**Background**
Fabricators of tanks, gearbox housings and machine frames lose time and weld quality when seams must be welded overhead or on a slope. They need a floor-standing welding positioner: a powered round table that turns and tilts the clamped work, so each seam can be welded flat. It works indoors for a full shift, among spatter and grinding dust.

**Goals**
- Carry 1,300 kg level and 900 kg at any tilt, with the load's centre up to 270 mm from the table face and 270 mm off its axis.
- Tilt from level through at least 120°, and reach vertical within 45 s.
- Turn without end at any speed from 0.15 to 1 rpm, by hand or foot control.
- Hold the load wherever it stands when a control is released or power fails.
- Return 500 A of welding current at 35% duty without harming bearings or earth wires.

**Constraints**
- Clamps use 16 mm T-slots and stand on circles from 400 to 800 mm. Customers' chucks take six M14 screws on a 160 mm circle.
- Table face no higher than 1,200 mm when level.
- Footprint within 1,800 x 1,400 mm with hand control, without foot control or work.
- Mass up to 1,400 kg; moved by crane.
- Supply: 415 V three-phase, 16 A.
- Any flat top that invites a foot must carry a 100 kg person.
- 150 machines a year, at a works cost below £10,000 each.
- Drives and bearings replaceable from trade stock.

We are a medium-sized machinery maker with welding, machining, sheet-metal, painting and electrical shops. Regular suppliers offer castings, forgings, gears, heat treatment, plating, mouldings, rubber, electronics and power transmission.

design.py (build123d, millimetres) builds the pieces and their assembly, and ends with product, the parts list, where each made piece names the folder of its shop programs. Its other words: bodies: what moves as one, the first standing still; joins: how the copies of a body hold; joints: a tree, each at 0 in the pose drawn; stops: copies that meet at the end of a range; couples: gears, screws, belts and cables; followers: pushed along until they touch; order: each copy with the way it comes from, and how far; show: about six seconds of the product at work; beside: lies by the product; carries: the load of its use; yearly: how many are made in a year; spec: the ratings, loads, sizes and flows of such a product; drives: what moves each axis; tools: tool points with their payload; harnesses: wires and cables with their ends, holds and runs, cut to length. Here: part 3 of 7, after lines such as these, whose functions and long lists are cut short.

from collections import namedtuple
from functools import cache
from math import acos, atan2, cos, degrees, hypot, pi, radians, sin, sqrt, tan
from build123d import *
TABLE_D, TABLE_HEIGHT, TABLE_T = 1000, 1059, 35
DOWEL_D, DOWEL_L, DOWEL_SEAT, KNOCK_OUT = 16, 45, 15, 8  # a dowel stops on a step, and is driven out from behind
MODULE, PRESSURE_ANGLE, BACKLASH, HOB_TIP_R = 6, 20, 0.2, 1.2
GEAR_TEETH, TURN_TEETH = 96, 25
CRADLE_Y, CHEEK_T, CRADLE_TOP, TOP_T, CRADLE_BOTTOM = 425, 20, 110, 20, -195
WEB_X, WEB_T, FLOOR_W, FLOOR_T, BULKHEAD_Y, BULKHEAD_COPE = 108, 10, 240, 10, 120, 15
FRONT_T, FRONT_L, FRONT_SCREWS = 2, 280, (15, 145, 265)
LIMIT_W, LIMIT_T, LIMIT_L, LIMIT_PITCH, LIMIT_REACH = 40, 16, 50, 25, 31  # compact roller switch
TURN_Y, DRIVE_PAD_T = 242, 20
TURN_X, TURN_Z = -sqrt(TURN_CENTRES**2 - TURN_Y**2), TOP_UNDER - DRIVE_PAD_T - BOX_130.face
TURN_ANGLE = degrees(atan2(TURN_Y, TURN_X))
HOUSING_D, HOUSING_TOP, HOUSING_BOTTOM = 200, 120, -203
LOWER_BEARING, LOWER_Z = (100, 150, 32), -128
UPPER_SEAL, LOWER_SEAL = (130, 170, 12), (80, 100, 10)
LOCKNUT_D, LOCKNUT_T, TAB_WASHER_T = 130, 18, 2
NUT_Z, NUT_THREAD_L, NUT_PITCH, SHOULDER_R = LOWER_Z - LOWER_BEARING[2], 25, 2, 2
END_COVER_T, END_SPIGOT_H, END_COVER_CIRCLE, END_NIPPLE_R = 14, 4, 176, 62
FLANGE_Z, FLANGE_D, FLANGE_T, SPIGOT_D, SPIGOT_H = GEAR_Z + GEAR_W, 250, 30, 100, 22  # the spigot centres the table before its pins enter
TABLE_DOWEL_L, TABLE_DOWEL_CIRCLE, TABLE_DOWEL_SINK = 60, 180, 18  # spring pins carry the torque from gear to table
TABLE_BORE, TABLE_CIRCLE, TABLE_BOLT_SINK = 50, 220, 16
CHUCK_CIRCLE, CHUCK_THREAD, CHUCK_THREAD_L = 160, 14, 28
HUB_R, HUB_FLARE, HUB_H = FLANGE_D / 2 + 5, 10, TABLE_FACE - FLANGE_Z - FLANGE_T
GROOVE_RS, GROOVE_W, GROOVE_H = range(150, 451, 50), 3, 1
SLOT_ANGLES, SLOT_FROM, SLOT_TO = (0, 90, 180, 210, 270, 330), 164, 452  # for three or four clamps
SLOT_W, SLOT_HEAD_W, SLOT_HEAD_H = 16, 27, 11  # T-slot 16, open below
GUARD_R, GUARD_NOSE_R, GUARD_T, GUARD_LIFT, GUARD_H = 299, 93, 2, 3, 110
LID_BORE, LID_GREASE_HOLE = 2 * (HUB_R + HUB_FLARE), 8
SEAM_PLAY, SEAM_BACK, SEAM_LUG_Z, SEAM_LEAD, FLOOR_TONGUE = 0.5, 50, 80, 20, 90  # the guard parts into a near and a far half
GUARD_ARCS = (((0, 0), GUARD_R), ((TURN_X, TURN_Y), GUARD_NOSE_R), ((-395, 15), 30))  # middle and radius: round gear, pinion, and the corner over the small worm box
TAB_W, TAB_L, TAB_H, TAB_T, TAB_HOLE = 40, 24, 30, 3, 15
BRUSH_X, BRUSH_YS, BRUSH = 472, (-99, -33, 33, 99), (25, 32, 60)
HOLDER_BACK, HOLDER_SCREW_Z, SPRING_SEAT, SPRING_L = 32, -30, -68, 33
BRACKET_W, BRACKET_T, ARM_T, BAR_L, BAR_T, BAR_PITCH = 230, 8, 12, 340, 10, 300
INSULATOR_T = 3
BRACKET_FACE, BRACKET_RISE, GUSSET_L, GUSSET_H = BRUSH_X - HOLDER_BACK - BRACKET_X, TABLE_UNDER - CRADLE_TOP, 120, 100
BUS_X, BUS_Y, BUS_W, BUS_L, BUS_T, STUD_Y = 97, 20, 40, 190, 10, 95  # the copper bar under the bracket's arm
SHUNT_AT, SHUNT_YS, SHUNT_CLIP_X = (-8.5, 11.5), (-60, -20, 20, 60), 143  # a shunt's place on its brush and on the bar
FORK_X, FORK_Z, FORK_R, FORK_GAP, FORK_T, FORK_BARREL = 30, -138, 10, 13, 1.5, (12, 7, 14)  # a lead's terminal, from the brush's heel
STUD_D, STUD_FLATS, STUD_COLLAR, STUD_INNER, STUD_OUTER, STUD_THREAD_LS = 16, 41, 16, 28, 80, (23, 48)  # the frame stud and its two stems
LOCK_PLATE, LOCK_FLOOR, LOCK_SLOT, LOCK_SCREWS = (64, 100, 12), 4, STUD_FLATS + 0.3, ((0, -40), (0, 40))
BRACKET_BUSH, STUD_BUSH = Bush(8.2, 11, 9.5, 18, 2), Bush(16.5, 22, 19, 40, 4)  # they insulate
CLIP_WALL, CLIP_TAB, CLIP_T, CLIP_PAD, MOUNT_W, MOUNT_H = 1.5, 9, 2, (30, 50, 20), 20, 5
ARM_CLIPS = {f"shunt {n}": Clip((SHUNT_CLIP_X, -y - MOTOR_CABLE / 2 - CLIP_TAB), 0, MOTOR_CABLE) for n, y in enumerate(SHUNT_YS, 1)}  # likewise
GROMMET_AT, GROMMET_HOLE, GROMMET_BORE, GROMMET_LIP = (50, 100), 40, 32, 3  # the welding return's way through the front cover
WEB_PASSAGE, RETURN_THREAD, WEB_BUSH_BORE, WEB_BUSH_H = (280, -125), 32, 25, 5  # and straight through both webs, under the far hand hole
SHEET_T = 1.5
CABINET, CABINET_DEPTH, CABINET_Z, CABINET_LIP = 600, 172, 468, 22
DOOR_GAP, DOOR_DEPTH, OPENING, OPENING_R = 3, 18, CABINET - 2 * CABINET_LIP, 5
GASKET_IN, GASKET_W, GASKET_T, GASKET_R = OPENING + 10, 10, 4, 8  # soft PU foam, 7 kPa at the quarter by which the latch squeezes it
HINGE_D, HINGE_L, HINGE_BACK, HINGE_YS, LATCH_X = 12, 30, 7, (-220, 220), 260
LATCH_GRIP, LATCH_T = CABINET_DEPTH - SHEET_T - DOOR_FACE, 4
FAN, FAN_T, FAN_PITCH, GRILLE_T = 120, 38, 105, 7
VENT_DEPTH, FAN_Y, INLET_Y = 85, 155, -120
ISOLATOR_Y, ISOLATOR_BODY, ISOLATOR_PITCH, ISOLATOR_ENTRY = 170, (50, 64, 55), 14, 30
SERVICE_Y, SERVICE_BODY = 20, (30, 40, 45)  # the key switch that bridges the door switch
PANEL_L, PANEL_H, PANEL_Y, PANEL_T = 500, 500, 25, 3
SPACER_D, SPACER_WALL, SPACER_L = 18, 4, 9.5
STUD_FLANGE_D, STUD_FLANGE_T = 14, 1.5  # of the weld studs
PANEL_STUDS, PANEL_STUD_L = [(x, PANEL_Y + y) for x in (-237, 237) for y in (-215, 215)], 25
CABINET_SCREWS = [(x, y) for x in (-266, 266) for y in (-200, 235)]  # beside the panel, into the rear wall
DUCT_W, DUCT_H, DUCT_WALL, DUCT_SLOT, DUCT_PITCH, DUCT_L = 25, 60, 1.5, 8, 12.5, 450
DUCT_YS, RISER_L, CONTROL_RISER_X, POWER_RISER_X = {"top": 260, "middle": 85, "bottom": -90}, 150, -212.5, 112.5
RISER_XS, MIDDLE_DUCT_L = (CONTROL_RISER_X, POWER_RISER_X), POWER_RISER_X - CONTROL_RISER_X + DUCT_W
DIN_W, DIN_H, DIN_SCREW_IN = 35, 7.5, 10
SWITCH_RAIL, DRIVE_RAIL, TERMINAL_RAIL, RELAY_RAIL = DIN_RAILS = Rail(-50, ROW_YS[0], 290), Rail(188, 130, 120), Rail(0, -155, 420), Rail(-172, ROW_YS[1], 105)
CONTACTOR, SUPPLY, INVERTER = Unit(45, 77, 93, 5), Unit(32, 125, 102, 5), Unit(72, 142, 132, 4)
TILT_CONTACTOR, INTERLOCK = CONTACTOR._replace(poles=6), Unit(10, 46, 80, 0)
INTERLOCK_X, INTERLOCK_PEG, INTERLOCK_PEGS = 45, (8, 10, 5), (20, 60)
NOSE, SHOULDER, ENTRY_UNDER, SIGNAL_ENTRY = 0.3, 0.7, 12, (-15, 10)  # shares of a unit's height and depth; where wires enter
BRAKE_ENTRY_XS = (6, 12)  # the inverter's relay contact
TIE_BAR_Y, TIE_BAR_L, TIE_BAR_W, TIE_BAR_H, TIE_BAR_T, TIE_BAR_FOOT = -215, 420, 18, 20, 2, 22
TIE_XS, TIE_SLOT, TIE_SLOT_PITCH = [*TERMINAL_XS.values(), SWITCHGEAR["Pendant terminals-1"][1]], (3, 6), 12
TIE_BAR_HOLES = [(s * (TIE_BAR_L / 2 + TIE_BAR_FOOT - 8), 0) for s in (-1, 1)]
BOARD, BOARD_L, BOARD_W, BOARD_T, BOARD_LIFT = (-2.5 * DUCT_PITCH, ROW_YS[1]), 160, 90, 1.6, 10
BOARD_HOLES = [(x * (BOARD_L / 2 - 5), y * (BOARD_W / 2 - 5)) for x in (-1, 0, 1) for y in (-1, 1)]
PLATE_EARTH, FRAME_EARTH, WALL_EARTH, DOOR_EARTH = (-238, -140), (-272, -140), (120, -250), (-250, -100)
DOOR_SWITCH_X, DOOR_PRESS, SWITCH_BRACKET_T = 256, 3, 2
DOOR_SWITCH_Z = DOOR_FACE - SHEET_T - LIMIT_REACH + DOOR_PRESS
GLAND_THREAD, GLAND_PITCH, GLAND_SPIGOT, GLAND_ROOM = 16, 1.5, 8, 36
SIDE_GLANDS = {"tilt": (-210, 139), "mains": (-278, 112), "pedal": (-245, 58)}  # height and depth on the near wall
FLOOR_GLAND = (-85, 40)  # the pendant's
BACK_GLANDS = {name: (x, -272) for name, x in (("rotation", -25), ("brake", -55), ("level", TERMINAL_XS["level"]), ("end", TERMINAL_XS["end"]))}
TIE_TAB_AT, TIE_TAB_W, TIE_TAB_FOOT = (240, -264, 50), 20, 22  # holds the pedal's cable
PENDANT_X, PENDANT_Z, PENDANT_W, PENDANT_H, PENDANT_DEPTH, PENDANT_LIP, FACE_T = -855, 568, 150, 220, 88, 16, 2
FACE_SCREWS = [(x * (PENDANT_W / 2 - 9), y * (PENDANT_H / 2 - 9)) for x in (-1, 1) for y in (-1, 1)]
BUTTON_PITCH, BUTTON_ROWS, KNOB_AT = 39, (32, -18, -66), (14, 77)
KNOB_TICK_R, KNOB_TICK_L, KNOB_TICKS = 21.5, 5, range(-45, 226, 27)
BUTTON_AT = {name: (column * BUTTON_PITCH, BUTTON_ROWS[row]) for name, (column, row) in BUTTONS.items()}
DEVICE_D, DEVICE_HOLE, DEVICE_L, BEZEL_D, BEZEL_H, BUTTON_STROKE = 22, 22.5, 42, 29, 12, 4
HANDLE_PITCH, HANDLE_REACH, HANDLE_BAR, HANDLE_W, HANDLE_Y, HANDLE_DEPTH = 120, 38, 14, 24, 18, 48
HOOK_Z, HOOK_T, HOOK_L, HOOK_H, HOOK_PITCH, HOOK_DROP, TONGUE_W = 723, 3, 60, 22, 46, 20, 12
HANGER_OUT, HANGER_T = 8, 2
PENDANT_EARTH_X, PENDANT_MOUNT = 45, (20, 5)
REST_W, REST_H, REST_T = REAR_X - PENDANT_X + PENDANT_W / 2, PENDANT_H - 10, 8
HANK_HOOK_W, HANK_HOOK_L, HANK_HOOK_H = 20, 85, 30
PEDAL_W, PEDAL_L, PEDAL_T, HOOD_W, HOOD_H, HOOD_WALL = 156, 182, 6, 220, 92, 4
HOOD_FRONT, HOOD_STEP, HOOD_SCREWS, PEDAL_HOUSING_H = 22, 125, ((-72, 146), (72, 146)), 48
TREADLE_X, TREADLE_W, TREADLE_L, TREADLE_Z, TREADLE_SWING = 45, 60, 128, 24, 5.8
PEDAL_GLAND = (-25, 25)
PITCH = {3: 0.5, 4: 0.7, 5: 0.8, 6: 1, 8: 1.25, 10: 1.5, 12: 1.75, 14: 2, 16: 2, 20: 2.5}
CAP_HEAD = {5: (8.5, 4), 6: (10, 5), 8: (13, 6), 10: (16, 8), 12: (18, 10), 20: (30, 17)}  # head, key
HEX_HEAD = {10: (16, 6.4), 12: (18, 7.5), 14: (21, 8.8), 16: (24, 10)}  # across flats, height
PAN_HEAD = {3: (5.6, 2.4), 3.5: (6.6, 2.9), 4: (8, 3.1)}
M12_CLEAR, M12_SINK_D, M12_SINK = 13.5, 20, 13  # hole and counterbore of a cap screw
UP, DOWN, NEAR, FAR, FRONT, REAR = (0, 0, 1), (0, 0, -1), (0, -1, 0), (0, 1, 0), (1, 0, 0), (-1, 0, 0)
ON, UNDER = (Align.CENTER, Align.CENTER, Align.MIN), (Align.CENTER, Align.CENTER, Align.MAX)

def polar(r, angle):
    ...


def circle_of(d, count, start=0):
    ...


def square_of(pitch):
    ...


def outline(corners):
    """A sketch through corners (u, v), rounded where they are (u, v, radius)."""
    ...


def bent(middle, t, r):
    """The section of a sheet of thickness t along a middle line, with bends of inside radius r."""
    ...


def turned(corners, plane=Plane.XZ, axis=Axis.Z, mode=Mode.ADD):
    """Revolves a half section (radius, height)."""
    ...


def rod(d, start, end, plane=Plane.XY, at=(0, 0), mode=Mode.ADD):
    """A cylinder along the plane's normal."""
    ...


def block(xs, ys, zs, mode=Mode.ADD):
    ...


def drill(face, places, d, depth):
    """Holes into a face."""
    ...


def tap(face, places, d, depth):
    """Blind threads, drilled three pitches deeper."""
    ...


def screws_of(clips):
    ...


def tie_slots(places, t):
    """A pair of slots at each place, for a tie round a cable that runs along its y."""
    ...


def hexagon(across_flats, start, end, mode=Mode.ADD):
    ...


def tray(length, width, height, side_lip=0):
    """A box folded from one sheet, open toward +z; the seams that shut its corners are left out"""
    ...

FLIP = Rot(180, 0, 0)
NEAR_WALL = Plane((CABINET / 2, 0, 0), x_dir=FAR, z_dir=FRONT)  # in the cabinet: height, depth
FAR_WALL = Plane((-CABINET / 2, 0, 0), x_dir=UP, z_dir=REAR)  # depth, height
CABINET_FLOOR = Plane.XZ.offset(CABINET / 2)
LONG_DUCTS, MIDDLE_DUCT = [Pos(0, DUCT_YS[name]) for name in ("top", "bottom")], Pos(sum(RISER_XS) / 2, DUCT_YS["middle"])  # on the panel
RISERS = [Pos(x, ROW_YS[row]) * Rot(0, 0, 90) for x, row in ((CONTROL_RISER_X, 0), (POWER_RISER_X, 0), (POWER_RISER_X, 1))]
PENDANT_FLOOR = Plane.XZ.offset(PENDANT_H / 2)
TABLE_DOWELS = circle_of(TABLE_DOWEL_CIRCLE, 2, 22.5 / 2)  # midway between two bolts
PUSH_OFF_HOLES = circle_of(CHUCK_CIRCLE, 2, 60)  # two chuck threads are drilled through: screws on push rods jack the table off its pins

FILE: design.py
def make_table():
    """Its face is on z = 0."""
    r, hub, bore, recess = TABLE_D / 2, -HUB_H, TABLE_BORE / 2, SPIGOT_D / 2
    slots = [Rot(0, 0, angle) * Pos((SLOT_FROM + SLOT_TO) / 2, 0) for angle in SLOT_ANGLES]
    with BuildPart() as table:
        turned([(bore + 1, 0), (bore, -1), (bore, hub + SPIGOT_H + 1), (recess, hub + SPIGOT_H + 1), (recess, hub + 1), (recess + 1, hub), (HUB_R, hub),
                (HUB_R + HUB_FLARE, -TABLE_T, 12), (r - 2, -TABLE_T), (r, 2 - TABLE_T), (r, -3), (r - 3, 0)])
        with BuildSketch(Plane.XZ):  # centring grooves
            with Locations(*[(radius, 0) for radius in GROOVE_RS]):
                Rectangle(GROOVE_W, 2 * GROOVE_H)
        revolve(axis=Axis.Z, mode=Mode.SUBTRACT)
        with BuildSketch():
            with Locations(*slots):
                SlotOverall(SLOT_TO - SLOT_FROM, SLOT_W)
        extrude(amount=-TABLE_T, mode=Mode.SUBTRACT)
        with BuildSketch(Plane.XY.offset(-TABLE_T)):  # head room
            with Locations(*slots):
                SlotOverall(SLOT_TO - SLOT_FROM + SLOT_HEAD_W - SLOT_W, SLOT_HEAD_W)
        extrude(amount=SLOT_HEAD_H, mode=Mode.SUBTRACT)
        drill(Plane.XY, circle_of(TABLE_CIRCLE, 8), M12_CLEAR, -hub)
        drill(Plane.XY, circle_of(TABLE_CIRCLE, 8), M12_SINK_D, TABLE_BOLT_SINK)
        tap(Plane.XY, circle_of(CHUCK_CIRCLE, 6), CHUCK_THREAD, CHUCK_THREAD_L)
        drill(Plane.XY, PUSH_OFF_HOLES, CHUCK_THREAD - PITCH[CHUCK_THREAD], -hub)
        drill(Plane.XY.offset(hub + TABLE_DOWEL_SINK), TABLE_DOWELS, DOWEL_D, TABLE_DOWEL_SINK)
    return table.part


def make_bearing_cone(size):
    """Inner ring and rollers of a tapered bearing, the wide end up"""
    bore, outside, width = size
    with BuildPart() as cone:
        turned([(bore / 2, 0), (outside / 2 - 14, 0), (outside / 2 - 5, 0.76 * width), (bore / 2 + 13, width), (bore / 2, width, SHOULDER_R + 0.5)])
    return cone.part


def make_bearing_cup(size):
    _, outside, width = size
    with BuildPart() as cup:
        turned([(outside / 2 - 13.95, 0), (outside / 2, 0), (outside / 2, 0.76 * width), (outside / 2 - 4.95, 0.76 * width)])
    return cup.part


def make_lip_seal(size):
    bore, outside, width = size
    with BuildPart() as seal:
        turned([(bore / 2, 2), (bore / 2 + 3, 2), (bore / 2 + 4, width - 3), (outside / 2 - 3, width - 3), (outside / 2 - 3, 0), (outside / 2, 0),
                (outside / 2, width), (bore / 2 + 1.5, width), (bore / 2, 4)])
    return seal.part


def make_locknut():
    with BuildPart() as nut:
        turned([(LOWER_BEARING[0] / 2, 0), (LOCKNUT_D / 2, 0), (LOCKNUT_D / 2, LOCKNUT_T - 3), (LOCKNUT_D / 2 - 5, LOCKNUT_T), (LOWER_BEARING[0] / 2, LOCKNUT_T)])
        with PolarLocations(LOCKNUT_D / 2, 4):
            Box(8, 10, LOCKNUT_T, align=ON, mode=Mode.SUBTRACT)
    return nut.part


def make_tab_washer():
    """Flat; once the play is set, a tab is bent into a slot of the nut"""
    with BuildPart() as washer:
        with BuildSketch():
            Circle(LOCKNUT_D / 2 - 5)
            with PolarLocations(LOCKNUT_D / 2 - 2, 19):
                Rectangle(12, 9)
            Circle(LOWER_BEARING[0] / 2 + 0.1, mode=Mode.SUBTRACT)
            with Locations((LOWER_BEARING[0] / 2, 0)):
                Rectangle(7, 11.8)
        extrude(amount=TAB_WASHER_T)
    return washer.part


def make_end_cover():
    """Shuts the bearing tube from below and shields the lower seal; its seat is on z = 0"""
    spigot, seal, clear, rim = LOWER_BEARING[1] / 2 - 0.05, LOWER_SEAL[1] / 2, LOWER_SEAL[0] / 2 + 1, HOUSING_D / 2 - 1
    mouth, floor = -END_SPIGOT_H, LOWER_SEAL[2]
    with BuildPart() as cover:
        turned([(seal + 0.5, mouth), (spigot - 1, mouth), (spigot, mouth + 1), (spigot, 0), (rim, 0), (rim, END_COVER_T - 1), (rim - 1, END_COVER_T),
                (clear, END_COVER_T), (clear, floor), (seal, floor), (seal, mouth + 2)])
        drill(Plane.XY.offset(END_COVER_T), circle_of(END_COVER_CIRCLE, 6), 9, END_COVER_T)
        drill(Plane.XY.offset(END_COVER_T), [(0, END_NIPPLE_R)], 6, END_COVER_T + END_SPIGOT_H)
    return cover.part


def guard_sides():
    """The angles that the guard's straight sides face; each follows the arc of its number."""
    steps = [(Vector(b) - Vector(a), ra - rb) for (a, ra), (b, rb) in zip(GUARD_ARCS, GUARD_ARCS[1:] + GUARD_ARCS[:1])]
    return [degrees(atan2(step.Y, step.X) - acos(shrink / step.length)) for step, shrink in steps]


def guard_plan(wall):
    """What lies round the table gear and its pinion."""
    sides = guard_sides()
    with BuildSketch() as plan:
        with BuildLine():
            arcs = [CenterArc(centre, r + wall, sides[n - 1], (sides[n] - sides[n - 1]) % 360) for n, (centre, r) in enumerate(GUARD_ARCS)]
            for n, arc in enumerate(arcs):
                Line(arcs[n - 1] @ 1, arc @ 0)
        make_face()
    return plan.sketch


# The seams, at the front and behind the pinion: on the band's outside, x outward
SEAMS = [Pos(GUARD_R + GUARD_T, 0), Pos(*GUARD_ARCS[2][0]) * Rot(0, 0, guard_sides()[1]) * Pos(GUARD_ARCS[2][1] + GUARD_T, -SEAM_BACK)]


def guard_half(side, tongue=()):
    """Keeps the near (-1) or the far half (1); each is drawn off along y with the table in place."""
    rear = [tuple((SEAMS[1] * Pos(s * SEAM_LEAD, 0)).position)[:2] for s in (-1, 1)]
    parting = [(TABLE_D / 2, 0), (-LID_BORE / 2 - SEAM_LEAD, 0), *tongue, *rear]
    with BuildSketch() as half:
        Polygon(*[*parting, (-TABLE_D / 2, side * TABLE_D), (TABLE_D / 2, side * TABLE_D)][::-side], align=None)
        offset(amount=-SEAM_PLAY / 2, kind=Kind.INTERSECTION)
    extrude(half.sketch, GUARD_H, dir=UP, mode=Mode.INTERSECT)


def make_gear_guard(side):
    """A rolled band."""
    with BuildPart() as guard:
        extrude(guard_plan(GUARD_T), GUARD_H, dir=UP)
        extrude(guard_plan(0), GUARD_H, dir=UP, mode=Mode.SUBTRACT)
        guard_half(side)
    return guard.part


def make_guard_floor(side):
    """Shuts the band from below and catches the teeth's grease; a tongue of the near half reaches the pinion's shaft"""
    with BuildPart() as floor:
        extrude(guard_plan(0), GUARD_T, dir=UP)
        drill(Plane.XY.offset(GUARD_T), [(0, 0)], HOUSING_D + 20, GUARD_T)
        drill(Plane.XY.offset(GUARD_T), [(TURN_X, TURN_Y)], 66, GUARD_T)
        guard_half(side, [(TURN_X + s * FLOOR_TONGUE / 2, TURN_Y) for s in (1, -1)])
    return floor.part


def make_guard_lid(side):
    """Keeps fingers, and what falls through the table's slots, off the teeth; a spray's tube greases the mesh through it"""
    with BuildPart() as lid:
        extrude(guard_plan(2 * GUARD_T), GUARD_T, dir=UP)
        drill(Plane.XY.offset(GUARD_T), [(0, 0)], LID_BORE, GUARD_T)
        drill(Plane.XY.offset(GUARD_T), [polar(MODULE * GEAR_TEETH / 2, TURN_ANGLE)], LID_GREASE_HOLE, GUARD_T)
        guard_half(side)
    return lid.part


def make_guard_tab():
    with BuildPart() as tab:
        extrude(Plane.XZ * bent([(TAB_T / 2, TAB_H), (TAB_T / 2, TAB_T / 2), (TAB_L, TAB_T / 2)], TAB_T, TAB_T), TAB_W / 2, both=True)
        drill(Plane.XY.offset(TAB_T), [(TAB_HOLE, 0)], 6.6, TAB_T)
    return tab.part


# ================================================================ welding return
def make_bracket_bar():
    """Screwed to the front edge of the cradle's top, through insulating bushes."""
    with BuildPart() as bar:
        block((0, BAR_T), (-BAR_L / 2, BAR_L / 2), (-TOP_T, 0))
        drill(Plane.YZ.offset(BAR_T), [(s * BAR_PITCH / 2, -TOP_T / 2) for s in (-1, 1)], BRACKET_BUSH.hole, BAR_T)
    return bar.part


def make_bracket_insulator():
    """Lies behind the bar, so that no welding current finds a way through the bearings"""
    with BuildPart() as strip:
        block((-INSULATOR_T, 0), (-BAR_L / 2 - 5, BAR_L / 2 + 5), (-TOP_T, 2))
        drill(Plane.YZ, [(s * BAR_PITCH / 2, -TOP_T / 2) for s in (-1, 1)], 8.5, INSULATOR_T)
    return strip.part


def make_insulating_bush(bush):
    """Its flange stands on z = 0"""
    bore, sleeve, flange = bush.bore / 2, bush.hole / 2 - 0.4, bush.flange / 2
    with BuildPart() as insulator:
        turned([(bore, -bush.length), (sleeve, -bush.length), (sleeve, 0), (flange, 0), (flange, bush.t), (bore, bush.t)])
    return insulator.part


SHUNT_SCREWS = [(BUS_X, y) for y in SHUNT_YS]


def make_bracket_arm():
    """Like the bracket's other pieces, it shares the bar's origin."""
    with BuildPart() as arm:
        block((BAR_T, BRACKET_FACE), (-BRACKET_W / 2, BRACKET_W / 2), (-ARM_T, 0))
        drill(Plane.XY, SHUNT_SCREWS, 8, ARM_T)
        drill(Plane.XY, [(BUS_X, STUD_Y)], M12_CLEAR, ARM_T)
        drill(Pos(0, 0, -ARM_T) * FLIP, screws_of(ARM_CLIPS), 6, ARM_T)
    return arm.part


def make_brush_bracket():
    """The upright that carries the holders."""
    with BuildPart() as bracket:
        block((BRACKET_FACE - BRACKET_T, BRACKET_FACE), (-BRACKET_W / 2, BRACKET_W / 2), (0, BRACKET_RISE - 8))
        drill(Plane.YZ.offset(BRACKET_FACE), [(y, BRACKET_RISE + HOLDER_SCREW_Z) for y in BRUSH_YS], 9, BRACKET_T)
    return bracket.part


def make_bracket_gusset():
    back, toe = BRACKET_FACE - BRACKET_T, 12
    shape = [(back - GUSSET_L, 0), (back - toe, 0), (back, toe), (back, GUSSET_H), (back - toe, GUSSET_H), (back - GUSSET_L, toe)]
    with BuildPart() as gusset:
        extrude(Plane.XZ * outline(shape), BRACKET_T / 2, both=True)
    return gusset.part


def make_bus_bar():
    """Gathers the brushes' shunts for the return cable"""
    with BuildPart() as bar:
        with Locations((0, BUS_Y)):
            Box(BUS_W, BUS_L, BUS_T, align=UNDER)
        drill(Plane.XY, [(0, y) for y in SHUNT_YS], 9, BUS_T)
        drill(Plane.XY, [(0, STUD_Y)], M12_CLEAR, BUS_T)
    return bar.part


def make_frame_stud():
    """One piece of brass, whose collar stands on z = 0. A nut clamps the return cable's lug on the collar, metal to metal;
    the long stem goes out through the far side plate, and takes the welding set's lead between two nuts"""
    r, top = STUD_D / 2, STUD_COLLAR + STUD_INNER
    with BuildPart() as stud:
        turned([(0, -STUD_OUTER), (r - 1.5, -STUD_OUTER), (r, 1.5 - STUD_OUTER), (r, top - 1.5), (r - 1.5, top), (0, top)])
        hexagon(STUD_FLATS, 0, STUD_COLLAR)
    return stud.part


def make_stud_lock_plate():
    """Insulates the frame stud's collar from the side plate; its slot keeps the stud from turning with the nuts"""
    width, _, t = LOCK_PLATE
    with BuildPart() as plate:
        Box(*LOCK_PLATE, align=ON)
        block((-width / 2, width / 2), (-LOCK_SLOT / 2, LOCK_SLOT / 2), (LOCK_FLOOR, t), Mode.SUBTRACT)
        drill(Plane.XY.offset(t), [(0, 0)], STUD_BUSH.bore, t)
        drill(Plane.XY.offset(t), LOCK_SCREWS, 6.6, t)
    return plate.part


def make_clip_pad():
    """Brings the return cable's clip into the plane of its lug, clear of the knee doubler"""
    with BuildPart() as pad:
        Box(*CLIP_PAD, align=UNDER)
        tap(Plane.XY, [(0, 0)], 6, 10)
    return pad.part

def make_brush_holder():
    """z = 0 is the table's underside. Box, mounting lug, and the tower with the spring's finger and release pin."""
    x, y = BRUSH[0] / 2, BRUSH[1] / 2
    with BuildPart() as holder:
        block((-x - 4, x + 4), (-y - 3, y + 3), (-50, -6))
        block((-HOLDER_BACK, -x), (-y, y), (-46, -14))
        block((x + 2, x + 19), (-y, y), (SPRING_SEAT - 3, -32))
        block((-8, x + 4), (-7, 7), (SPRING_SEAT - 3, SPRING_SEAT))
        rod(5, SPRING_SEAT - 34, SPRING_SEAT, at=(x + 13, 0))
        block((-x - 0.05, x + 0.05), (-y - 0.05, y + 0.05), (-BRUSH[2], 0), Mode.SUBTRACT)
        drill(Plane.ZY.offset(HOLDER_BACK), [(HOLDER_SCREW_Z, 0)], 8, 14)
    return holder.part


def make_brush():
    with BuildPart() as brush:
        Box(*BRUSH, align=UNDER)
        rod(13, -BRUSH[2], SPRING_SEAT + SPRING_L, mode=Mode.SUBTRACT)
    return brush.part


def make_brush_spring():
    with BuildPart() as spring:
        rod(12, 0, SPRING_L)
        rod(10, 0, SPRING_L, mode=Mode.SUBTRACT)
    return spring.part


def make_brush_lead():
    """The brush's twin pigtails; z = 0 is the brush's heel."""
    barrel_top = FORK_Z + FORK_R + FORK_BARREL[2]
    with BuildPart() as lead:
        for s in (-1, 1):
            for x, y, z in ((0, s * 11.5, 0), (12 + s * 6, s * 9, -60), (FORK_X + s * 2.5, 0, barrel_top)):
                with BuildSketch(Plane.XY.offset(z)):
                    with Locations((x, y)):
                        Circle(3)
            loft()
    return lead.part


def make_brush_terminal():
    """The pigtails' fork; it hangs free, to take a welding set's lead directly."""
    with BuildPart() as terminal:
        with BuildSketch(Plane.XZ):
            Circle(FORK_R)
            Rectangle(FORK_R, FORK_R + 2, align=(Align.CENTER, Align.MIN))
            Circle(FORK_GAP / 2 + 0.5, mode=Mode.SUBTRACT)
            Rectangle(FORK_GAP, FORK_R, align=(Align.CENTER, Align.MAX), mode=Mode.SUBTRACT)
        extrude(amount=FORK_T / 2, both=True)
        with BuildSketch(Plane.XY.offset(FORK_R)):
            SlotOverall(*FORK_BARREL[:2])
        extrude(amount=FORK_BARREL[2])
    return terminal.part


# ================================================================ cabinet
def make_cabinet():
    """Its back is on z = 0. It is left bare of paint round the earth points and the two screened cables' glands."""
    with BuildPart() as cabinet:
        tray(CABINET, CABINET, CABINET_DEPTH)
        back = Plane.XY.offset(SHEET_T)
        drill(back, CABINET_SCREWS, 9, SHEET_T)
        drill(back, [FRAME_EARTH], 6.6, SHEET_T)
        for wall, places in ((back, BACK_GLANDS.values()), (NEAR_WALL, SIDE_GLANDS.values()), (CABINET_FLOOR, [FLOOR_GLAND])):
            drill(wall, places, GLAND_THREAD + 0.3, SHEET_T)
        for wall, (u, v) in ((NEAR_WALL, (FAN_Y, VENT_DEPTH)), (FAR_WALL, (VENT_DEPTH, INLET_Y))):
            drill(wall, [(u, v)], FAN - 6, SHEET_T)
            drill(wall, [(u + a, v + b) for a, b in square_of(FAN_PITCH)], 4.5, SHEET_T)
        drill(FAR_WALL, [(VENT_DEPTH, y) for y in (ISOLATOR_Y, SERVICE_Y)], DEVICE_HOLE, SHEET_T)
    return cabinet.part


def make_cabinet_door():
    """Its face is on z = 0."""
    with BuildPart() as door:
        tray(CABINET, CABINET, DOOR_DEPTH)
        drill(Plane.XY.offset(SHEET_T), [(LATCH_X, 0)], DEVICE_HOLE, SHEET_T)
    return door.part


def make_sealing_frame():
    """Welded into the mouth of the cabinet, and of its door"""
    with BuildPart() as frame:
        with BuildSketch():
            Rectangle(CABINET - 2 * SHEET_T, CABINET - 2 * SHEET_T)
            RectangleRounded(OPENING, OPENING, OPENING_R, mode=Mode.SUBTRACT)
        extrude(amount=-SHEET_T)
    return frame.part


def make_door_gasket():
    """The shut door squeezes it to the gap."""
    with BuildPart() as gasket:
        with BuildSketch():
            RectangleRounded(GASKET_IN + 2 * GASKET_W, GASKET_IN + 2 * GASKET_W, GASKET_R)
            RectangleRounded(GASKET_IN, GASKET_IN, OPENING_R, mode=Mode.SUBTRACT)
        extrude(amount=GASKET_T)
    return gasket.part


def make_hinge_pin():
    """The lower half of a weld-on hinge"""
    with BuildPart() as half:
        rod(HINGE_D, -HINGE_L, 0)
        block((HINGE_D / 2 - 3, HINGE_D / 2 + 1), (0, 16), (-HINGE_L, 0))
        rod(6, 0, HINGE_L - 8)
    return half.part


def make_hinge_socket():
    with BuildPart() as half:
        rod(HINGE_D, 0, HINGE_L)
        block((HINGE_D / 2 - 3, HINGE_D / 2 + 1), (-24, 0), (0, HINGE_L))
        rod(6.1, 0, HINGE_L - 6, mode=Mode.SUBTRACT)
    return half.part


def make_latch_housing():
    with BuildPart() as housing:
        turned([(6.05, -18), (DEVICE_D / 2, -18), (DEVICE_D / 2, 0), (14, 0), (14, 12, 2), (8.6, 12), (8.6, 9), (6.05, 9)])
    return housing.part


def make_latch_insert():
    """A square for the key outside, and one for the tongue inside."""
    with BuildPart() as insert:
        rod(12, LATCH_GRIP, 9)
        rod(17, 9, 12)
        block((-4, 4), (-4, 4), (LATCH_GRIP - LATCH_T, 18))
        rod(5, LATCH_GRIP - LATCH_T, LATCH_GRIP + 8, mode=Mode.SUBTRACT)
    return insert.part


def make_latch_tongue():
    """Reaches behind the cabinet's lip"""
    tip = CABINET / 2 - LATCH_X - 10
    with BuildPart() as tongue:
        ramps = outline([(-12, -LATCH_T), (12, -LATCH_T), (12, 1 - LATCH_T), (4.5, 0), (-4.5, 0), (-12, 1 - LATCH_T)])  # they draw the door onto its gasket
        extrude(Plane.YZ.offset(-9) * ramps, tip + 9)
        extrude(Plane.XZ * outline([(tip - 6, 0), (tip, 1 - LATCH_T), (tip, 0)]), 12, both=True, mode=Mode.SUBTRACT)
        block((-4, 4), (-4, 4), (-LATCH_T, 0), Mode.SUBTRACT)
    return tongue.part


def make_switch_bracket():
    """Welded behind the sealing frame; it shares the door switch's origin"""
    t, top = SWITCH_BRACKET_T, CABINET_DEPTH - SHEET_T - DOOR_SWITCH_Z
    with BuildPart() as bracket:
        extrude(Plane.YZ * bent([((LIMIT_T + t) / 2, -10), ((LIMIT_T + t) / 2, top - t / 2), (CABINET / 2 - 6 - DOOR_SWITCH_X, top - t / 2)], t, t), LIMIT_W / 2, both=True)
        drill(Plane.XZ.offset(-LIMIT_T / 2), [(s * LIMIT_PITCH / 2, 0) for s in (-1, 1)], 4, t)
    return bracket.part


def din_holes(rail):
    return [(s * (rail.length / 2 - DIN_SCREW_IN), 0) for s in (-1, 1)]


def duct_holes(length):
    return [(k * (length / 2 - DUCT_W), 0) for k in ((-1, 0, 1) if length > RISER_L else (-1, 1))]


DIN_SCREWS = [(rail.x + x, rail.y) for rail in DIN_RAILS for x, _ in din_holes(rail)]
DUCT_SCREWS = [tuple((duct * Pos(*hole)).position)[:2] for ducts, length in ((LONG_DUCTS, DUCT_L), ([MIDDLE_DUCT], MIDDLE_DUCT_L), (RISERS, RISER_L))
               for duct in ducts for hole in duct_holes(length)]
TIE_BAR_SCREWS = [(x, TIE_BAR_Y) for x, _ in TIE_BAR_HOLES]


def make_mounting_plate():
    """Its face is on z = 0"""
    with BuildPart() as plate:
        with BuildSketch():
            with Locations((0, PANEL_Y)):
                RectangleRounded(PANEL_L, PANEL_H, 5)
        extrude(amount=-PANEL_T)
        drill(Plane.XY, PANEL_STUDS, 9, PANEL_T)
        drill(Plane.XY, DIN_SCREWS + DUCT_SCREWS + TIE_BAR_SCREWS, 4, PANEL_T)
        drill(Plane.XY, [(BOARD[0] + x, BOARD[1] + y) for x, y in BOARD_HOLES], 4.2, PANEL_T)
    return plate.part


def make_plate_spacer():
    with BuildPart() as spacer:
        rod(SPACER_D, 0, SPACER_L)
        rod(SPACER_D - 2 * SPACER_WALL, 0, SPACER_L, mode=Mode.SUBTRACT)
    return spacer.part


def make_tie_bar():
    """A bridge under the terminals, to which the cables from outside are tied"""
    t = TIE_BAR_T
    half = [(TIE_BAR_L / 2, TIE_BAR_H - t / 2), (TIE_BAR_L / 2, t / 2), (TIE_BAR_L / 2 + TIE_BAR_FOOT, t / 2)]
    with BuildPart() as bar:
        extrude(Plane.XZ * bent([(-u, v) for u, v in half[::-1]] + half, t, t), TIE_BAR_W / 2, both=True)
        drill(Plane.XY.offset(t), TIE_BAR_HOLES, 4.5, t)
        tie_slots([Pos(x, 0, TIE_BAR_H) for x in TIE_XS], t)
    return bar.part


def make_tie_tab():
    """Stands on the cabinet's floor; its origin is between its slots"""
    t, floor = TIE_BAR_T, SHEET_T - CABINET / 2 - TIE_TAB_AT[1]
    with BuildPart() as tab:
        extrude(Plane.YZ * bent([(TIE_SLOT_PITCH, -t / 2), (floor + t / 2, -t / 2), (floor + t / 2, -TIE_TAB_FOOT)], t, t), TIE_TAB_W / 2, both=True)
        tie_slots([Rot(0, 0, -90)], t)
    return tab.part


def profile(half, length):
    """Runs a section along x; it is symmetric, and this is one half."""
    extrude(Plane.YZ * outline(half + [(-u, v) for u, v in half[::-1]]), length / 2, both=True)


def make_din_rail(rail):
    """Top-hat rail 35 x 7.5"""
    with BuildPart() as section:
        profile([(13.5, 0), (13.5, DIN_H - 1), (DIN_W / 2, DIN_H - 1), (DIN_W / 2, DIN_H), (12.5, DIN_H), (12.5, 1)], rail.length)
        drill(Plane.XY.offset(1), din_holes(rail), 4.5, 1)
    return section.part


def make_duct(length, junctions=()):
    """Slotted along both sides, with a bead for the cover; a finger is snapped out at each junction"""
    side, top = DUCT_W / 2, DUCT_H - 1
    with BuildPart() as duct:
        profile([(side, 0), (side, top - 7), (side - 1.9, top - 5), (side - 1.9, top - 2), (side - 1.2, top - 2), (side - 1.9, top), (side - 3.2, top),
                 (side - 3.2, top - 5.6), (side - DUCT_WALL, top - 7.5), (side - DUCT_WALL, DUCT_WALL)], length)
        with Locations((0, 0, 6)):
            with GridLocations(DUCT_PITCH, 0, round(length / DUCT_PITCH), 1):
                Box(DUCT_SLOT, DUCT_W, DUCT_H, align=ON, mode=Mode.SUBTRACT)
        for x in junctions:
            block((x - DUCT_PITCH / 2, x + DUCT_PITCH / 2), (-side, side), (6, DUCT_H), Mode.SUBTRACT)
        drill(Plane.XY.offset(DUCT_WALL), duct_holes(length), 4.5, DUCT_WALL)
    return duct.part


def make_duct_cover(length):
    side, top = DUCT_W / 2, DUCT_H - 1
    with BuildPart() as cover:
        profile([(side, DUCT_H), (side, top - 4), (side - 1.1, top - 4), (side - 1.8, top - 2), (side - 1.1, top - 2), (side - 1.1, top)], length)
    return cover.part


def pole_xs(unit):
    return [((k + 0.5) / unit.poles - 0.5) * unit.w for k in range(unit.poles)]


def din_case(unit):
    """Snaps on the rail, whose top is z = 0; on each shoulder a row of terminal screws, under them the wires' entries."""
    shoulder, nose = SHOULDER * unit.d, NOSE * unit.h
    profile([(DIN_W / 2, 0), (DIN_W / 2, -1), (DIN_W / 2 - 0.7, -1), (DIN_W / 2, -4), (DIN_W / 2 + 1.5, -4), (DIN_W / 2 + 1.5, 0),
             (unit.h / 2, 0), (unit.h / 2, shoulder), (nose, shoulder), (nose, unit.d)], unit.w)
    drill(Plane.XY.offset(shoulder), [(x, s * (unit.h / 2 - 5)) for x in pole_xs(unit) for s in (-1, 1)], 4.4, 4)
    for turn in (0, 180):
        drill(Plane.XZ.offset(unit.h / 2).rotated((0, 0, turn)), [(x, shoulder - ENTRY_UNDER) for x in pole_xs(unit)], 4.4, 8)


def cooling_slots(unit):
    for side in (-1, 1):
        with Locations((side * unit.w / 2, 0, unit.d / 2)):
            with GridLocations(0, 8, 1, round(unit.h / 14)):
                Box(4, 3, unit.d / 2, mode=Mode.SUBTRACT)


def make_terminals(unit):
    with BuildPart() as strip:
        din_case(unit)
    return strip.part


def make_breaker(unit):
    with BuildPart() as breaker:
        din_case(unit)
        block((4 - unit.w / 2, unit.w / 2 - 4), (0, 7), (unit.d, unit.d + 8))  # toggle
    return breaker.part


def make_contactor(unit):
    with BuildPart() as contactor:
        din_case(unit)
        block((-9, 9), (-6, 6), (unit.d - 3, unit.d), Mode.SUBTRACT)  # window to the armature
        for side in (-1, 1):  # sockets for an interlock
            with Locations(*[(side * unit.w / 2, 0, z) for z in INTERLOCK_PEGS]):
                Box(*INTERLOCK_PEG, mode=Mode.SUBTRACT)
    return contactor.part


def make_contactor_interlock():
    """Pegged between the two tilt contactors; its rocker blocks one armature while the other is in"""
    with BuildPart() as interlock:
        Box(*INTERLOCK[:3], align=ON)
        with Locations(*[(side * INTERLOCK.w / 2, 0, z) for side in (-1, 1) for z in INTERLOCK_PEGS]):
            Box(*INTERLOCK_PEG)
    return interlock.part


def make_relay(unit):
    with BuildPart() as relay:
        din_case(unit)
        drill(Plane.XY.offset(unit.d), [(0, y) for y in (-8, 8)], 3, 1)  # lamps
    return relay.part


def make_power_supply():
    with BuildPart() as supply:
        din_case(SUPPLY)
        cooling_slots(SUPPLY)
    return supply.part


def make_inverter():
    """Mains at the top, motor and signals at the bottom"""
    x, z = SIGNAL_ENTRY
    with BuildPart() as inverter:
        din_case(INVERTER)
        cooling_slots(INVERTER)
        drill(Plane.XZ.offset(INVERTER.h / 2), [(x + 5 * (k - 2.5), z) for k in range(6)] + [(u, z) for u in BRAKE_ENTRY_XS], 3, 6)
        block((-22, 22), (12, 32), (INVERTER.d - 1, INVERTER.d), Mode.SUBTRACT)  # display
        with Locations((0, -14, INVERTER.d)):
            with GridLocations(16, 16, 3, 2):
                Cylinder(5, 1.5, align=ON)
    return inverter.part


def make_relay_board():
    """Latches and interlocks the two drives' commands"""
    with BuildPart() as board:
        Box(BOARD_L, BOARD_W, BOARD_T, align=ON)
        drill(Plane.XY.offset(BOARD_T), BOARD_HOLES, 3.2, BOARD_T)
    return board.part


def make_standoff():
    with BuildPart() as standoff:
        rod(4.2, 0, BOARD_LIFT)
        rod(3, 0, BOARD_LIFT, mode=Mode.SUBTRACT)
    return standoff.part


def make_fan():
    """Frame, hub and blades as one"""
    with BuildPart() as fan:
        with BuildSketch():
            RectangleRounded(FAN, FAN, 6)
            Circle(FAN / 2 - 3, mode=Mode.SUBTRACT)
            Circle(22)
            with PolarLocations(39, 7):
                Rectangle(40, 2, rotation=15)
        extrude(amount=-FAN_T)
        drill(Plane.XY, square_of(FAN_PITCH), 4, FAN_T)
    return fan.part


def make_grille():
    """Without its filter mat"""
    with BuildPart() as grille:
        with BuildSketch():
            RectangleRounded(FAN, FAN, 6)
            for ring in range(7):
                Circle(55 - 5.5 * ring, mode=Mode.SUBTRACT)
                Circle(51 - 5.5 * ring)
            for angle in range(0, 180, 45):
                Rectangle(FAN - 4, 3, rotation=angle)
        extrude(amount=GRILLE_T)
        drill(Plane.XY.offset(GRILLE_T), square_of(FAN_PITCH), 4.5, GRILLE_T)
    return grille.part


def make_isolator():
    """Its face lies behind the wall on z = 0, and its threaded neck goes through"""
    with BuildPart() as isolator:
        Box(*ISOLATOR_BODY, align=UNDER)
        for turn in (0, 180):
            drill(Plane.XZ.offset(ISOLATOR_BODY[1] / 2).rotated((0, 0, turn)), [(k * ISOLATOR_PITCH, -ISOLATOR_ENTRY) for k in (-1, 0, 1)], 4.4, 8)
        rod(DEVICE_D, 0, 10)
        rod(8.1, -15, 10, mode=Mode.SUBTRACT)
    return isolator.part


def make_isolator_handle():
    with BuildPart() as handle:
        rod(8, -15, 10)
        rod(48, 10, 16)
        with BuildSketch(Plane.XY.offset(16)):
            SlotOverall(46, 12)
        extrude(amount=18)
        rod(7, -6, 6, Plane.XZ, (12, 25), Mode.SUBTRACT)  # for a padlock
    return handle.part


def make_service_switch():
    """Like the isolator, it lies behind the wall on z = 0"""
    with BuildPart() as switch:
        Box(*SERVICE_BODY, align=UNDER)
        drill(Plane.XZ.offset(SERVICE_BODY[1] / 2), [(s * ISOLATOR_PITCH / 2, -ISOLATOR_ENTRY) for s in (-1, 1)], 4.4, 8)
        rod(DEVICE_D, 0, 10)
        rod(14.1, -15, 10, mode=Mode.SUBTRACT)
    return switch.part


def make_service_barrel():
    """The lock's plug; the fitter keeps its key"""
    with BuildPart() as barrel:
        turned([(0, -15), (7, -15), (7, 10), (10, 10), (10, 13, 1), (0, 13)])
        block((-1.1, 1.1), (-4, 4), (-10, 13), Mode.SUBTRACT)
    return barrel.part


@cache
def make_gland(cable_d, thread=GLAND_THREAD):
    """Closed on its cable."""
    flats, dome, height = thread + 4, thread / 2 + 1.4, thread + 9
    with BuildPart() as gland:
        turned([(0, -GLAND_SPIGOT), (thread / 2, -GLAND_SPIGOT), (thread / 2, 6), (dome, 6), (dome, height, 3), (0, height)])
        hexagon(flats, 0, 3.5)
        hexagon(flats, height - 18, height - 8)
        rod(cable_d, -GLAND_SPIGOT, height, mode=Mode.SUBTRACT)
        rod(thread - 4.5, -GLAND_SPIGOT, height - 13, mode=Mode.SUBTRACT)
    return gland.part


def make_grommet():
    """In the front cover, whose back is on z = 0"""
    bore, groove, rim, low, high = GROMMET_BORE / 2, GROMMET_HOLE / 2, GROMMET_HOLE / 2 + GROMMET_LIP, -GROMMET_LIP, FRONT_T + GROMMET_LIP
    with BuildPart() as grommet:
        turned([(bore, low, 2), (rim, low, 2), (rim, 0), (groove, 0), (groove, FRONT_T), (rim, FRONT_T), (rim, high, 2), (bore, high, 2)])
    return grommet.part


def make_web_bush():
    """Screwed into the front web, it keeps the welding return off the thread"""
    bore, thread = WEB_BUSH_BORE / 2, RETURN_THREAD / 2
    with BuildPart() as bush:
        hexagon(RETURN_THREAD + 4, 0, WEB_BUSH_H)
        rod(RETURN_THREAD, 0, WEB_BUSH_H, mode=Mode.SUBTRACT)
        turned([(bore, -WEB_T, 2), (thread, -WEB_T), (thread, WEB_BUSH_H), (bore, WEB_BUSH_H, 3)])
    return bush.part


def make_tie_mount():
    """The tie passes under its bridge along x"""
    with BuildPart() as mount:
        Box(MOUNT_W, MOUNT_W, 1.5, align=ON)
        Box(6, 9, MOUNT_H, align=ON)
        block((-3, 3), (-2.5, 2.5), (1.5, MOUNT_H - 1.5), Mode.SUBTRACT)
    return mount.part


@cache
def make_cable_clip(cable_d):
    """P-clip: its screw at the origin, the cable along x"""
    centre = (cable_d / 2 + CLIP_TAB, cable_d / 2 + CLIP_WALL)
    with BuildPart() as clip:
        block((-7.5, 7.5), (-7, centre[0]), (0, CLIP_T))
        rod(cable_d + 2 * CLIP_WALL, -7.5, 7.5, Plane.YZ, centre)
        rod(cable_d, -7.5, 7.5, Plane.YZ, centre, Mode.SUBTRACT)
        drill(Plane.XY.offset(CLIP_T), [(0, 0)], 6.6, CLIP_T)
    return clip.part


# ================================================================ pendant and pedal
def make_pendant_box():
    with BuildPart() as box:
        tray(PENDANT_W, PENDANT_H, PENDANT_DEPTH, PENDANT_LIP)
        drill(Plane.XY.offset(PENDANT_DEPTH), FACE_SCREWS, 2.7, SHEET_T)
        drill(Plane.YZ.offset(PENDANT_W / 2), [(HANDLE_Y + s * HANDLE_PITCH / 2, HANDLE_DEPTH) for s in (-1, 1)], 6.6, PENDANT_W)
        drill(PENDANT_FLOOR, [(0, PENDANT_DEPTH / 2)], GLAND_THREAD + 0.3, SHEET_T)
        drill(PENDANT_FLOOR, [(PENDANT_EARTH_X, PENDANT_DEPTH / 2)], 4.5, SHEET_T)
    return box.part


def make_pendant_face():
    with BuildPart() as face:
        with BuildSketch():
            RectangleRounded(PENDANT_W, PENDANT_H, 3)
        extrude(amount=-FACE_T)
        drill(Plane.XY, BUTTON_AT.values(), DEVICE_HOLE, FACE_T)  # 22 hole
        drill(Plane.XY, [KNOB_AT], 10.3, FACE_T)
        drill(Plane.XY, FACE_SCREWS, 4, FACE_T)
        with BuildSketch():  # the speed scale
            with Locations(*[Pos(*KNOB_AT) * Rot(0, 0, angle) * Pos(KNOB_TICK_R, 0) for angle in KNOB_TICKS]):
                Rectangle(KNOB_TICK_L, 0.5, align=(Align.MAX, Align.CENTER))
        extrude(amount=-0.3, mode=Mode.SUBTRACT)
    return face.part


def make_pendant_hanger():
    """Stands on the box's top, which is y = 0."""
    eye = HOOK_Z - HOOK_DROP - PENDANT_Z - PENDANT_H / 2
    with BuildPart() as hanger:
        with BuildSketch():
            add(outline([(-30, 0), (30, 0), (0, eye + 17, 11)]))
            with Locations((0, eye)):
                RectangleRounded(TONGUE_W + 3, 18, 1, align=(Align.CENTER, Align.MAX), mode=Mode.SUBTRACT)
        extrude(amount=HANGER_T)
    return hanger.part


def make_pendant_hook():
    seat = -HOOK_DROP - HOOK_T / 2
    with BuildPart() as hook:
        with BuildSketch():
            RectangleRounded(HOOK_L, HOOK_H, 2)
            with GridLocations(HOOK_PITCH, 0, 2, 1):
                Circle(6.6 / 2, mode=Mode.SUBTRACT)
        extrude(amount=HOOK_T)
        extrude(Plane.YZ * bent([(0, HOOK_T / 2), (seat, HOOK_T / 2), (seat, 20), Vector(seat, 20) + polar(13, 40)], HOOK_T, HOOK_T), TONGUE_W / 2, both=True)
    return hook.part


def make_pendant_rest():
    """Carries the side plate's face on behind the pendant, so that it can't swivel away under a push"""
    with BuildPart() as rest:
        extrude(outline([(0, -REST_H / 2), (0, REST_H / 2), (-REST_W, REST_H / 2, 10), (-REST_W, -REST_H / 2, 10)]), -REST_T)
    return rest.part


def make_lead_hook():
    """Its back is on x = 0, and the pedal's spare lead lies on z = 0"""
    t = HOOK_T
    middle = [(-t / 2, -HANK_HOOK_H), (-t / 2, -t / 2), (-HANK_HOOK_L, -t / 2), (-HANK_HOOK_L, HANK_HOOK_H)]
    with BuildPart() as hook:
        extrude(Plane.XZ * bent(middle, t, t), HANK_HOOK_W / 2, both=True)
    return hook.part


def make_handle():
    """Bridge handle: its feet on z = 0, along y."""
    half, top = HANDLE_PITCH / 2, HANDLE_REACH
    with BuildPart() as handle:
        outer, inner = half + HANDLE_BAR / 2, half - HANDLE_BAR / 2
        arch = outline([(-outer, 0), (-inner, 0), (-inner, top - 9, 8), (inner, top - 9, 8), (inner, 0), (outer, 0), (outer, top, 16), (-outer, top, 16)])
        extrude(Plane.YZ * arch, HANDLE_W / 2, both=True)
        fillet([e for f in handle.faces().filter_by(Axis.X) for e in f.edges() if e.center().Z > 1], 3)
        drill(Plane.YX, [(-half, 0), (half, 0)], 6, 14)
        drill(Plane.XY.offset(top), [(0, -half), (0, half)], 10, 18)
    return handle.part


def make_button_body():
    """22 device: the bezel above the panel, the threaded barrel with the contacts below."""
    with BuildPart() as body:
        turned([(0, -DEVICE_L), (10, -DEVICE_L), (10, -14), (DEVICE_D / 2, -14), (DEVICE_D / 2, 0), (BEZEL_D / 2, 0), (BEZEL_D / 2, BEZEL_H, 1.5),
                (11.6, BEZEL_H), (11.6, 2), (0, 2)])
    return body.part


def make_button_cap():
    with BuildPart() as cap:
        turned([(0, 2 + BUTTON_STROKE), (11.5, 2 + BUTTON_STROKE), (11.5, BEZEL_H + 2, 1.5), (0, BEZEL_H + 2)])
    return cap.part


def make_stop_body():
    with BuildPart() as body:
        turned([(0, -DEVICE_L), (10, -DEVICE_L), (10, -14), (DEVICE_D / 2, -14), (DEVICE_D / 2, 0), (20, 0), (20, 2), (BEZEL_D / 2, 2), (BEZEL_D / 2, 18),
                (10.1, 18), (10.1, 2), (0, 2)])
    return body.part


def make_stop_mushroom():
    with BuildPart() as head:
        turned([(0, 2 + BUTTON_STROKE), (10, 2 + BUTTON_STROKE), (10, 24), (20, 27), (20, 39, 3), (16, 39), (15, 38), (0, 40)])
    return head.part


def make_potentiometer():
    """Its face lies behind the panel on z = 0."""
    with BuildPart() as pot:
        rod(24, -18, 0)
        rod(10, 0, 8)
        rod(6.1, -8, 8, mode=Mode.SUBTRACT)
    return pot.part


def make_speed_knob():
    """On the potentiometer's spindle."""
    with BuildPart() as knob:
        turned([(0, -8), (3, -8), (3, 9), (14, 9), (14, 12), (11, 13), (10, 27, 1.5), (0, 27)])
        with Locations((0, 0, 14)):
            with PolarLocations(11.5, 10):
                Cylinder(1.8, 14, align=ON, mode=Mode.SUBTRACT)
        rod(15, 26.5, 27, mode=Mode.SUBTRACT)  # the sunk cap, and the index that the scale is read by
        block((-0.5, 0.5), (3, 11), (26, 27), Mode.SUBTRACT)
    return knob.part


def make_pedal_base():
    """Its origin is under the middle of its front edge."""
    half, heel = PEDAL_W / 2, TREADLE_L + 12
    with BuildPart() as base:
        extrude(outline([(-half, 0, 5), (half, 0, 5), (half, heel), (-half, heel)]), PEDAL_T)
        extrude(outline([(-half, heel), (half, heel), (half, PEDAL_L, 5), (-half, PEDAL_L, 5)]), PEDAL_HOUSING_H)  # switch housing
        extrude(Plane.YZ * outline([(4, 0), (heel, 0), (heel, 44), (30, 44, 15)]), 2, both=True)  # parts the treadles
        for x in (-TREADLE_X, TREADLE_X):
            block((x - 20, x + 20), (TREADLE_L - 5, heel), (0, TREADLE_Z + 4))
            rod(6, x - TREADLE_W / 2, x + TREADLE_W / 2, Plane.YZ, (TREADLE_L, TREADLE_Z))
        rod(20, PEDAL_L, PEDAL_L + 20, Plane.ZX, PEDAL_GLAND[::-1])
        drill(Plane.XY.offset(PEDAL_T), [(s * (half - 7), 8) for s in (-1, 1)], 6, PEDAL_T)
    return base.part


def make_pedal_hood():
    def shell(inset, mode):
        wide, narrow, top, back = HOOD_W / 2 - inset, PEDAL_W / 2 + HOOD_WALL - inset, HOOD_H - inset, PEDAL_L + HOOD_WALL - inset
        with BuildPart() as form:
            arch = outline([(-wide, 0), (wide, 0), (wide - 3, top, 24 - inset), (3 - wide, top, 24 - inset)])
            extrude(Plane.XZ.offset(inset - HOOD_STEP) * arch, HOOD_STEP - HOOD_FRONT)
            fillet([e for e in form.edges().group_by(Axis.Y)[-1] if e.center().Z > 1], 10 - inset)
        with BuildPart() as heel:
            side = outline([(HOOD_STEP - 20, 0), (back, 0), (back, top - 12, 22 - inset), (HOOD_STEP - 20, top - 1)])
            extrude(Plane.YZ * side, narrow, both=True)
            fillet([e for end in heel.faces().filter_by(Axis.X) for e in end.edges() if e.center().Z > 1 and e.center().Y > HOOD_STEP], 8 - inset)
        add([form.part, heel.part], mode=mode)

    with BuildPart() as hood:
        shell(0, Mode.ADD)
        shell(HOOD_WALL, Mode.SUBTRACT)
        rake = outline([(HOOD_FRONT - 1, 0), (HOOD_FRONT + 15, HOOD_H + 1), (HOOD_FRONT - 1, HOOD_H + 1)])
        extrude(Plane.YZ * rake, HOOD_W, both=True, mode=Mode.SUBTRACT)
        with BuildSketch(Plane.XZ.offset(-HOOD_STEP - 1)):  # arches in the shoulders let dirt out
            with GridLocations((HOOD_W + PEDAL_W) / 2, 0, 2, 1):
                SlotOverall(70, 20, rotation=90)
        extrude(amount=12, mode=Mode.SUBTRACT)
        rod(20, PEDAL_L - 1, PEDAL_L + 20, Plane.ZX, PEDAL_GLAND[::-1], Mode.SUBTRACT)
        for screw in HOOD_SCREWS:  # wells for the screws that hold it on the switch housing, with their heads
            rod(12, PEDAL_HOUSING_H, HOOD_H - 10, at=screw)
            rod(8, HOOD_H - 14, HOOD_H, at=screw, mode=Mode.SUBTRACT)
            rod(6.5, HOOD_H - 14, HOOD_H - 12, at=screw)
    return hood.part


def make_treadle():
    """Hinged about x at its heel."""
    half = TREADLE_W / 2
    with BuildPart() as treadle:
        extrude(Plane.XY.offset(-5) * outline([(-half, -TREADLE_L, 5), (half, -TREADLE_L, 5), (half, 7), (-half, 7)]), 14)
        block((2 - half, half - 2), (3 - TREADLE_L, 7), (-5, 7), Mode.SUBTRACT)
        rod(6.1, -half, half, Plane.YZ, mode=Mode.SUBTRACT)
        with BuildSketch(Plane.XY.offset(9)):
            with Locations((0, 52 - TREADLE_L)):
                with GridLocations(10, 9, 5, 10):
                    Rectangle(6, 4)
        extrude(amount=1)
    return treadle.part


# ================================================================ standard parts
@cache
def make_cap_screw(d, length):
    head, key = CAP_HEAD[d]
    with BuildPart() as screw:
        turned([(0, -length), (d / 2, -length), (d / 2, 0), (head / 2, 0), (head / 2, 0.9 * d), (head / 2 - 0.1 * d, d), (0, d)])
        hexagon(key, 0.45 * d, d, Mode.SUBTRACT)
    return screw.part


@cache
def make_hex_bolt(d, length):
    flats, height = HEX_HEAD[d]
    with BuildPart() as bolt:
        rod(d, -length, 0)
        hexagon(flats, 0, height)
    return bolt.part


@cache
def make_pan_screw(d, length):
    head, height = PAN_HEAD[d]
    with BuildPart() as screw:
        turned([(0, -length), (d / 2, -length), (d / 2, 0), (head / 2, 0), (head / 2, height, height / 2), (0, height)])
        with Locations(Pos(0, 0, height), Pos(0, 0, height) * Rot(0, 0, 90)):
            Box(d, d / 5, height / 2, align=UNDER, mode=Mode.SUBTRACT)
    return screw.part


@cache
def make_set_screw(d, length):
    with BuildPart() as screw:
        rod(d, -length, 0)
        hexagon(d / 2, -min(0.4 * length, d), 0, Mode.SUBTRACT)
    return screw.part


@cache
def make_nut(d, flats, height):
    with BuildPart() as nut:
        hexagon(flats, 0, height)
        rod(d, 0, height, mode=Mode.SUBTRACT)
    return nut.part


@cache
def make_ring(bore, outside, height):
    """A washer or a ring nut."""
    with BuildPart() as ring:
        rod(outside, 0, height)
        rod(bore, 0, height, mode=Mode.SUBTRACT)
    return ring.part


def make_weld_stud(d, length):
    """z = 0 is the upper face of its flange."""
    with BuildPart() as stud:
        rod(STUD_FLANGE_D, -STUD_FLANGE_T, 0)
        rod(d, 0, length)
    return stud.part


def make_dowel(d, length):
    with BuildPart() as dowel:
        rod(d, 0, length)
        chamfer(dowel.edges().filter_by(GeomType.CIRCLE), d / 10)
    return dowel.part


def make_spring_pin(d, length):
    """ISO 8752, closed by its hole; the slit is left out"""
    with BuildPart() as pin:
        add(make_dowel(d, length))
        rod(d - 6, 0, length, mode=Mode.SUBTRACT)
    return pin.part
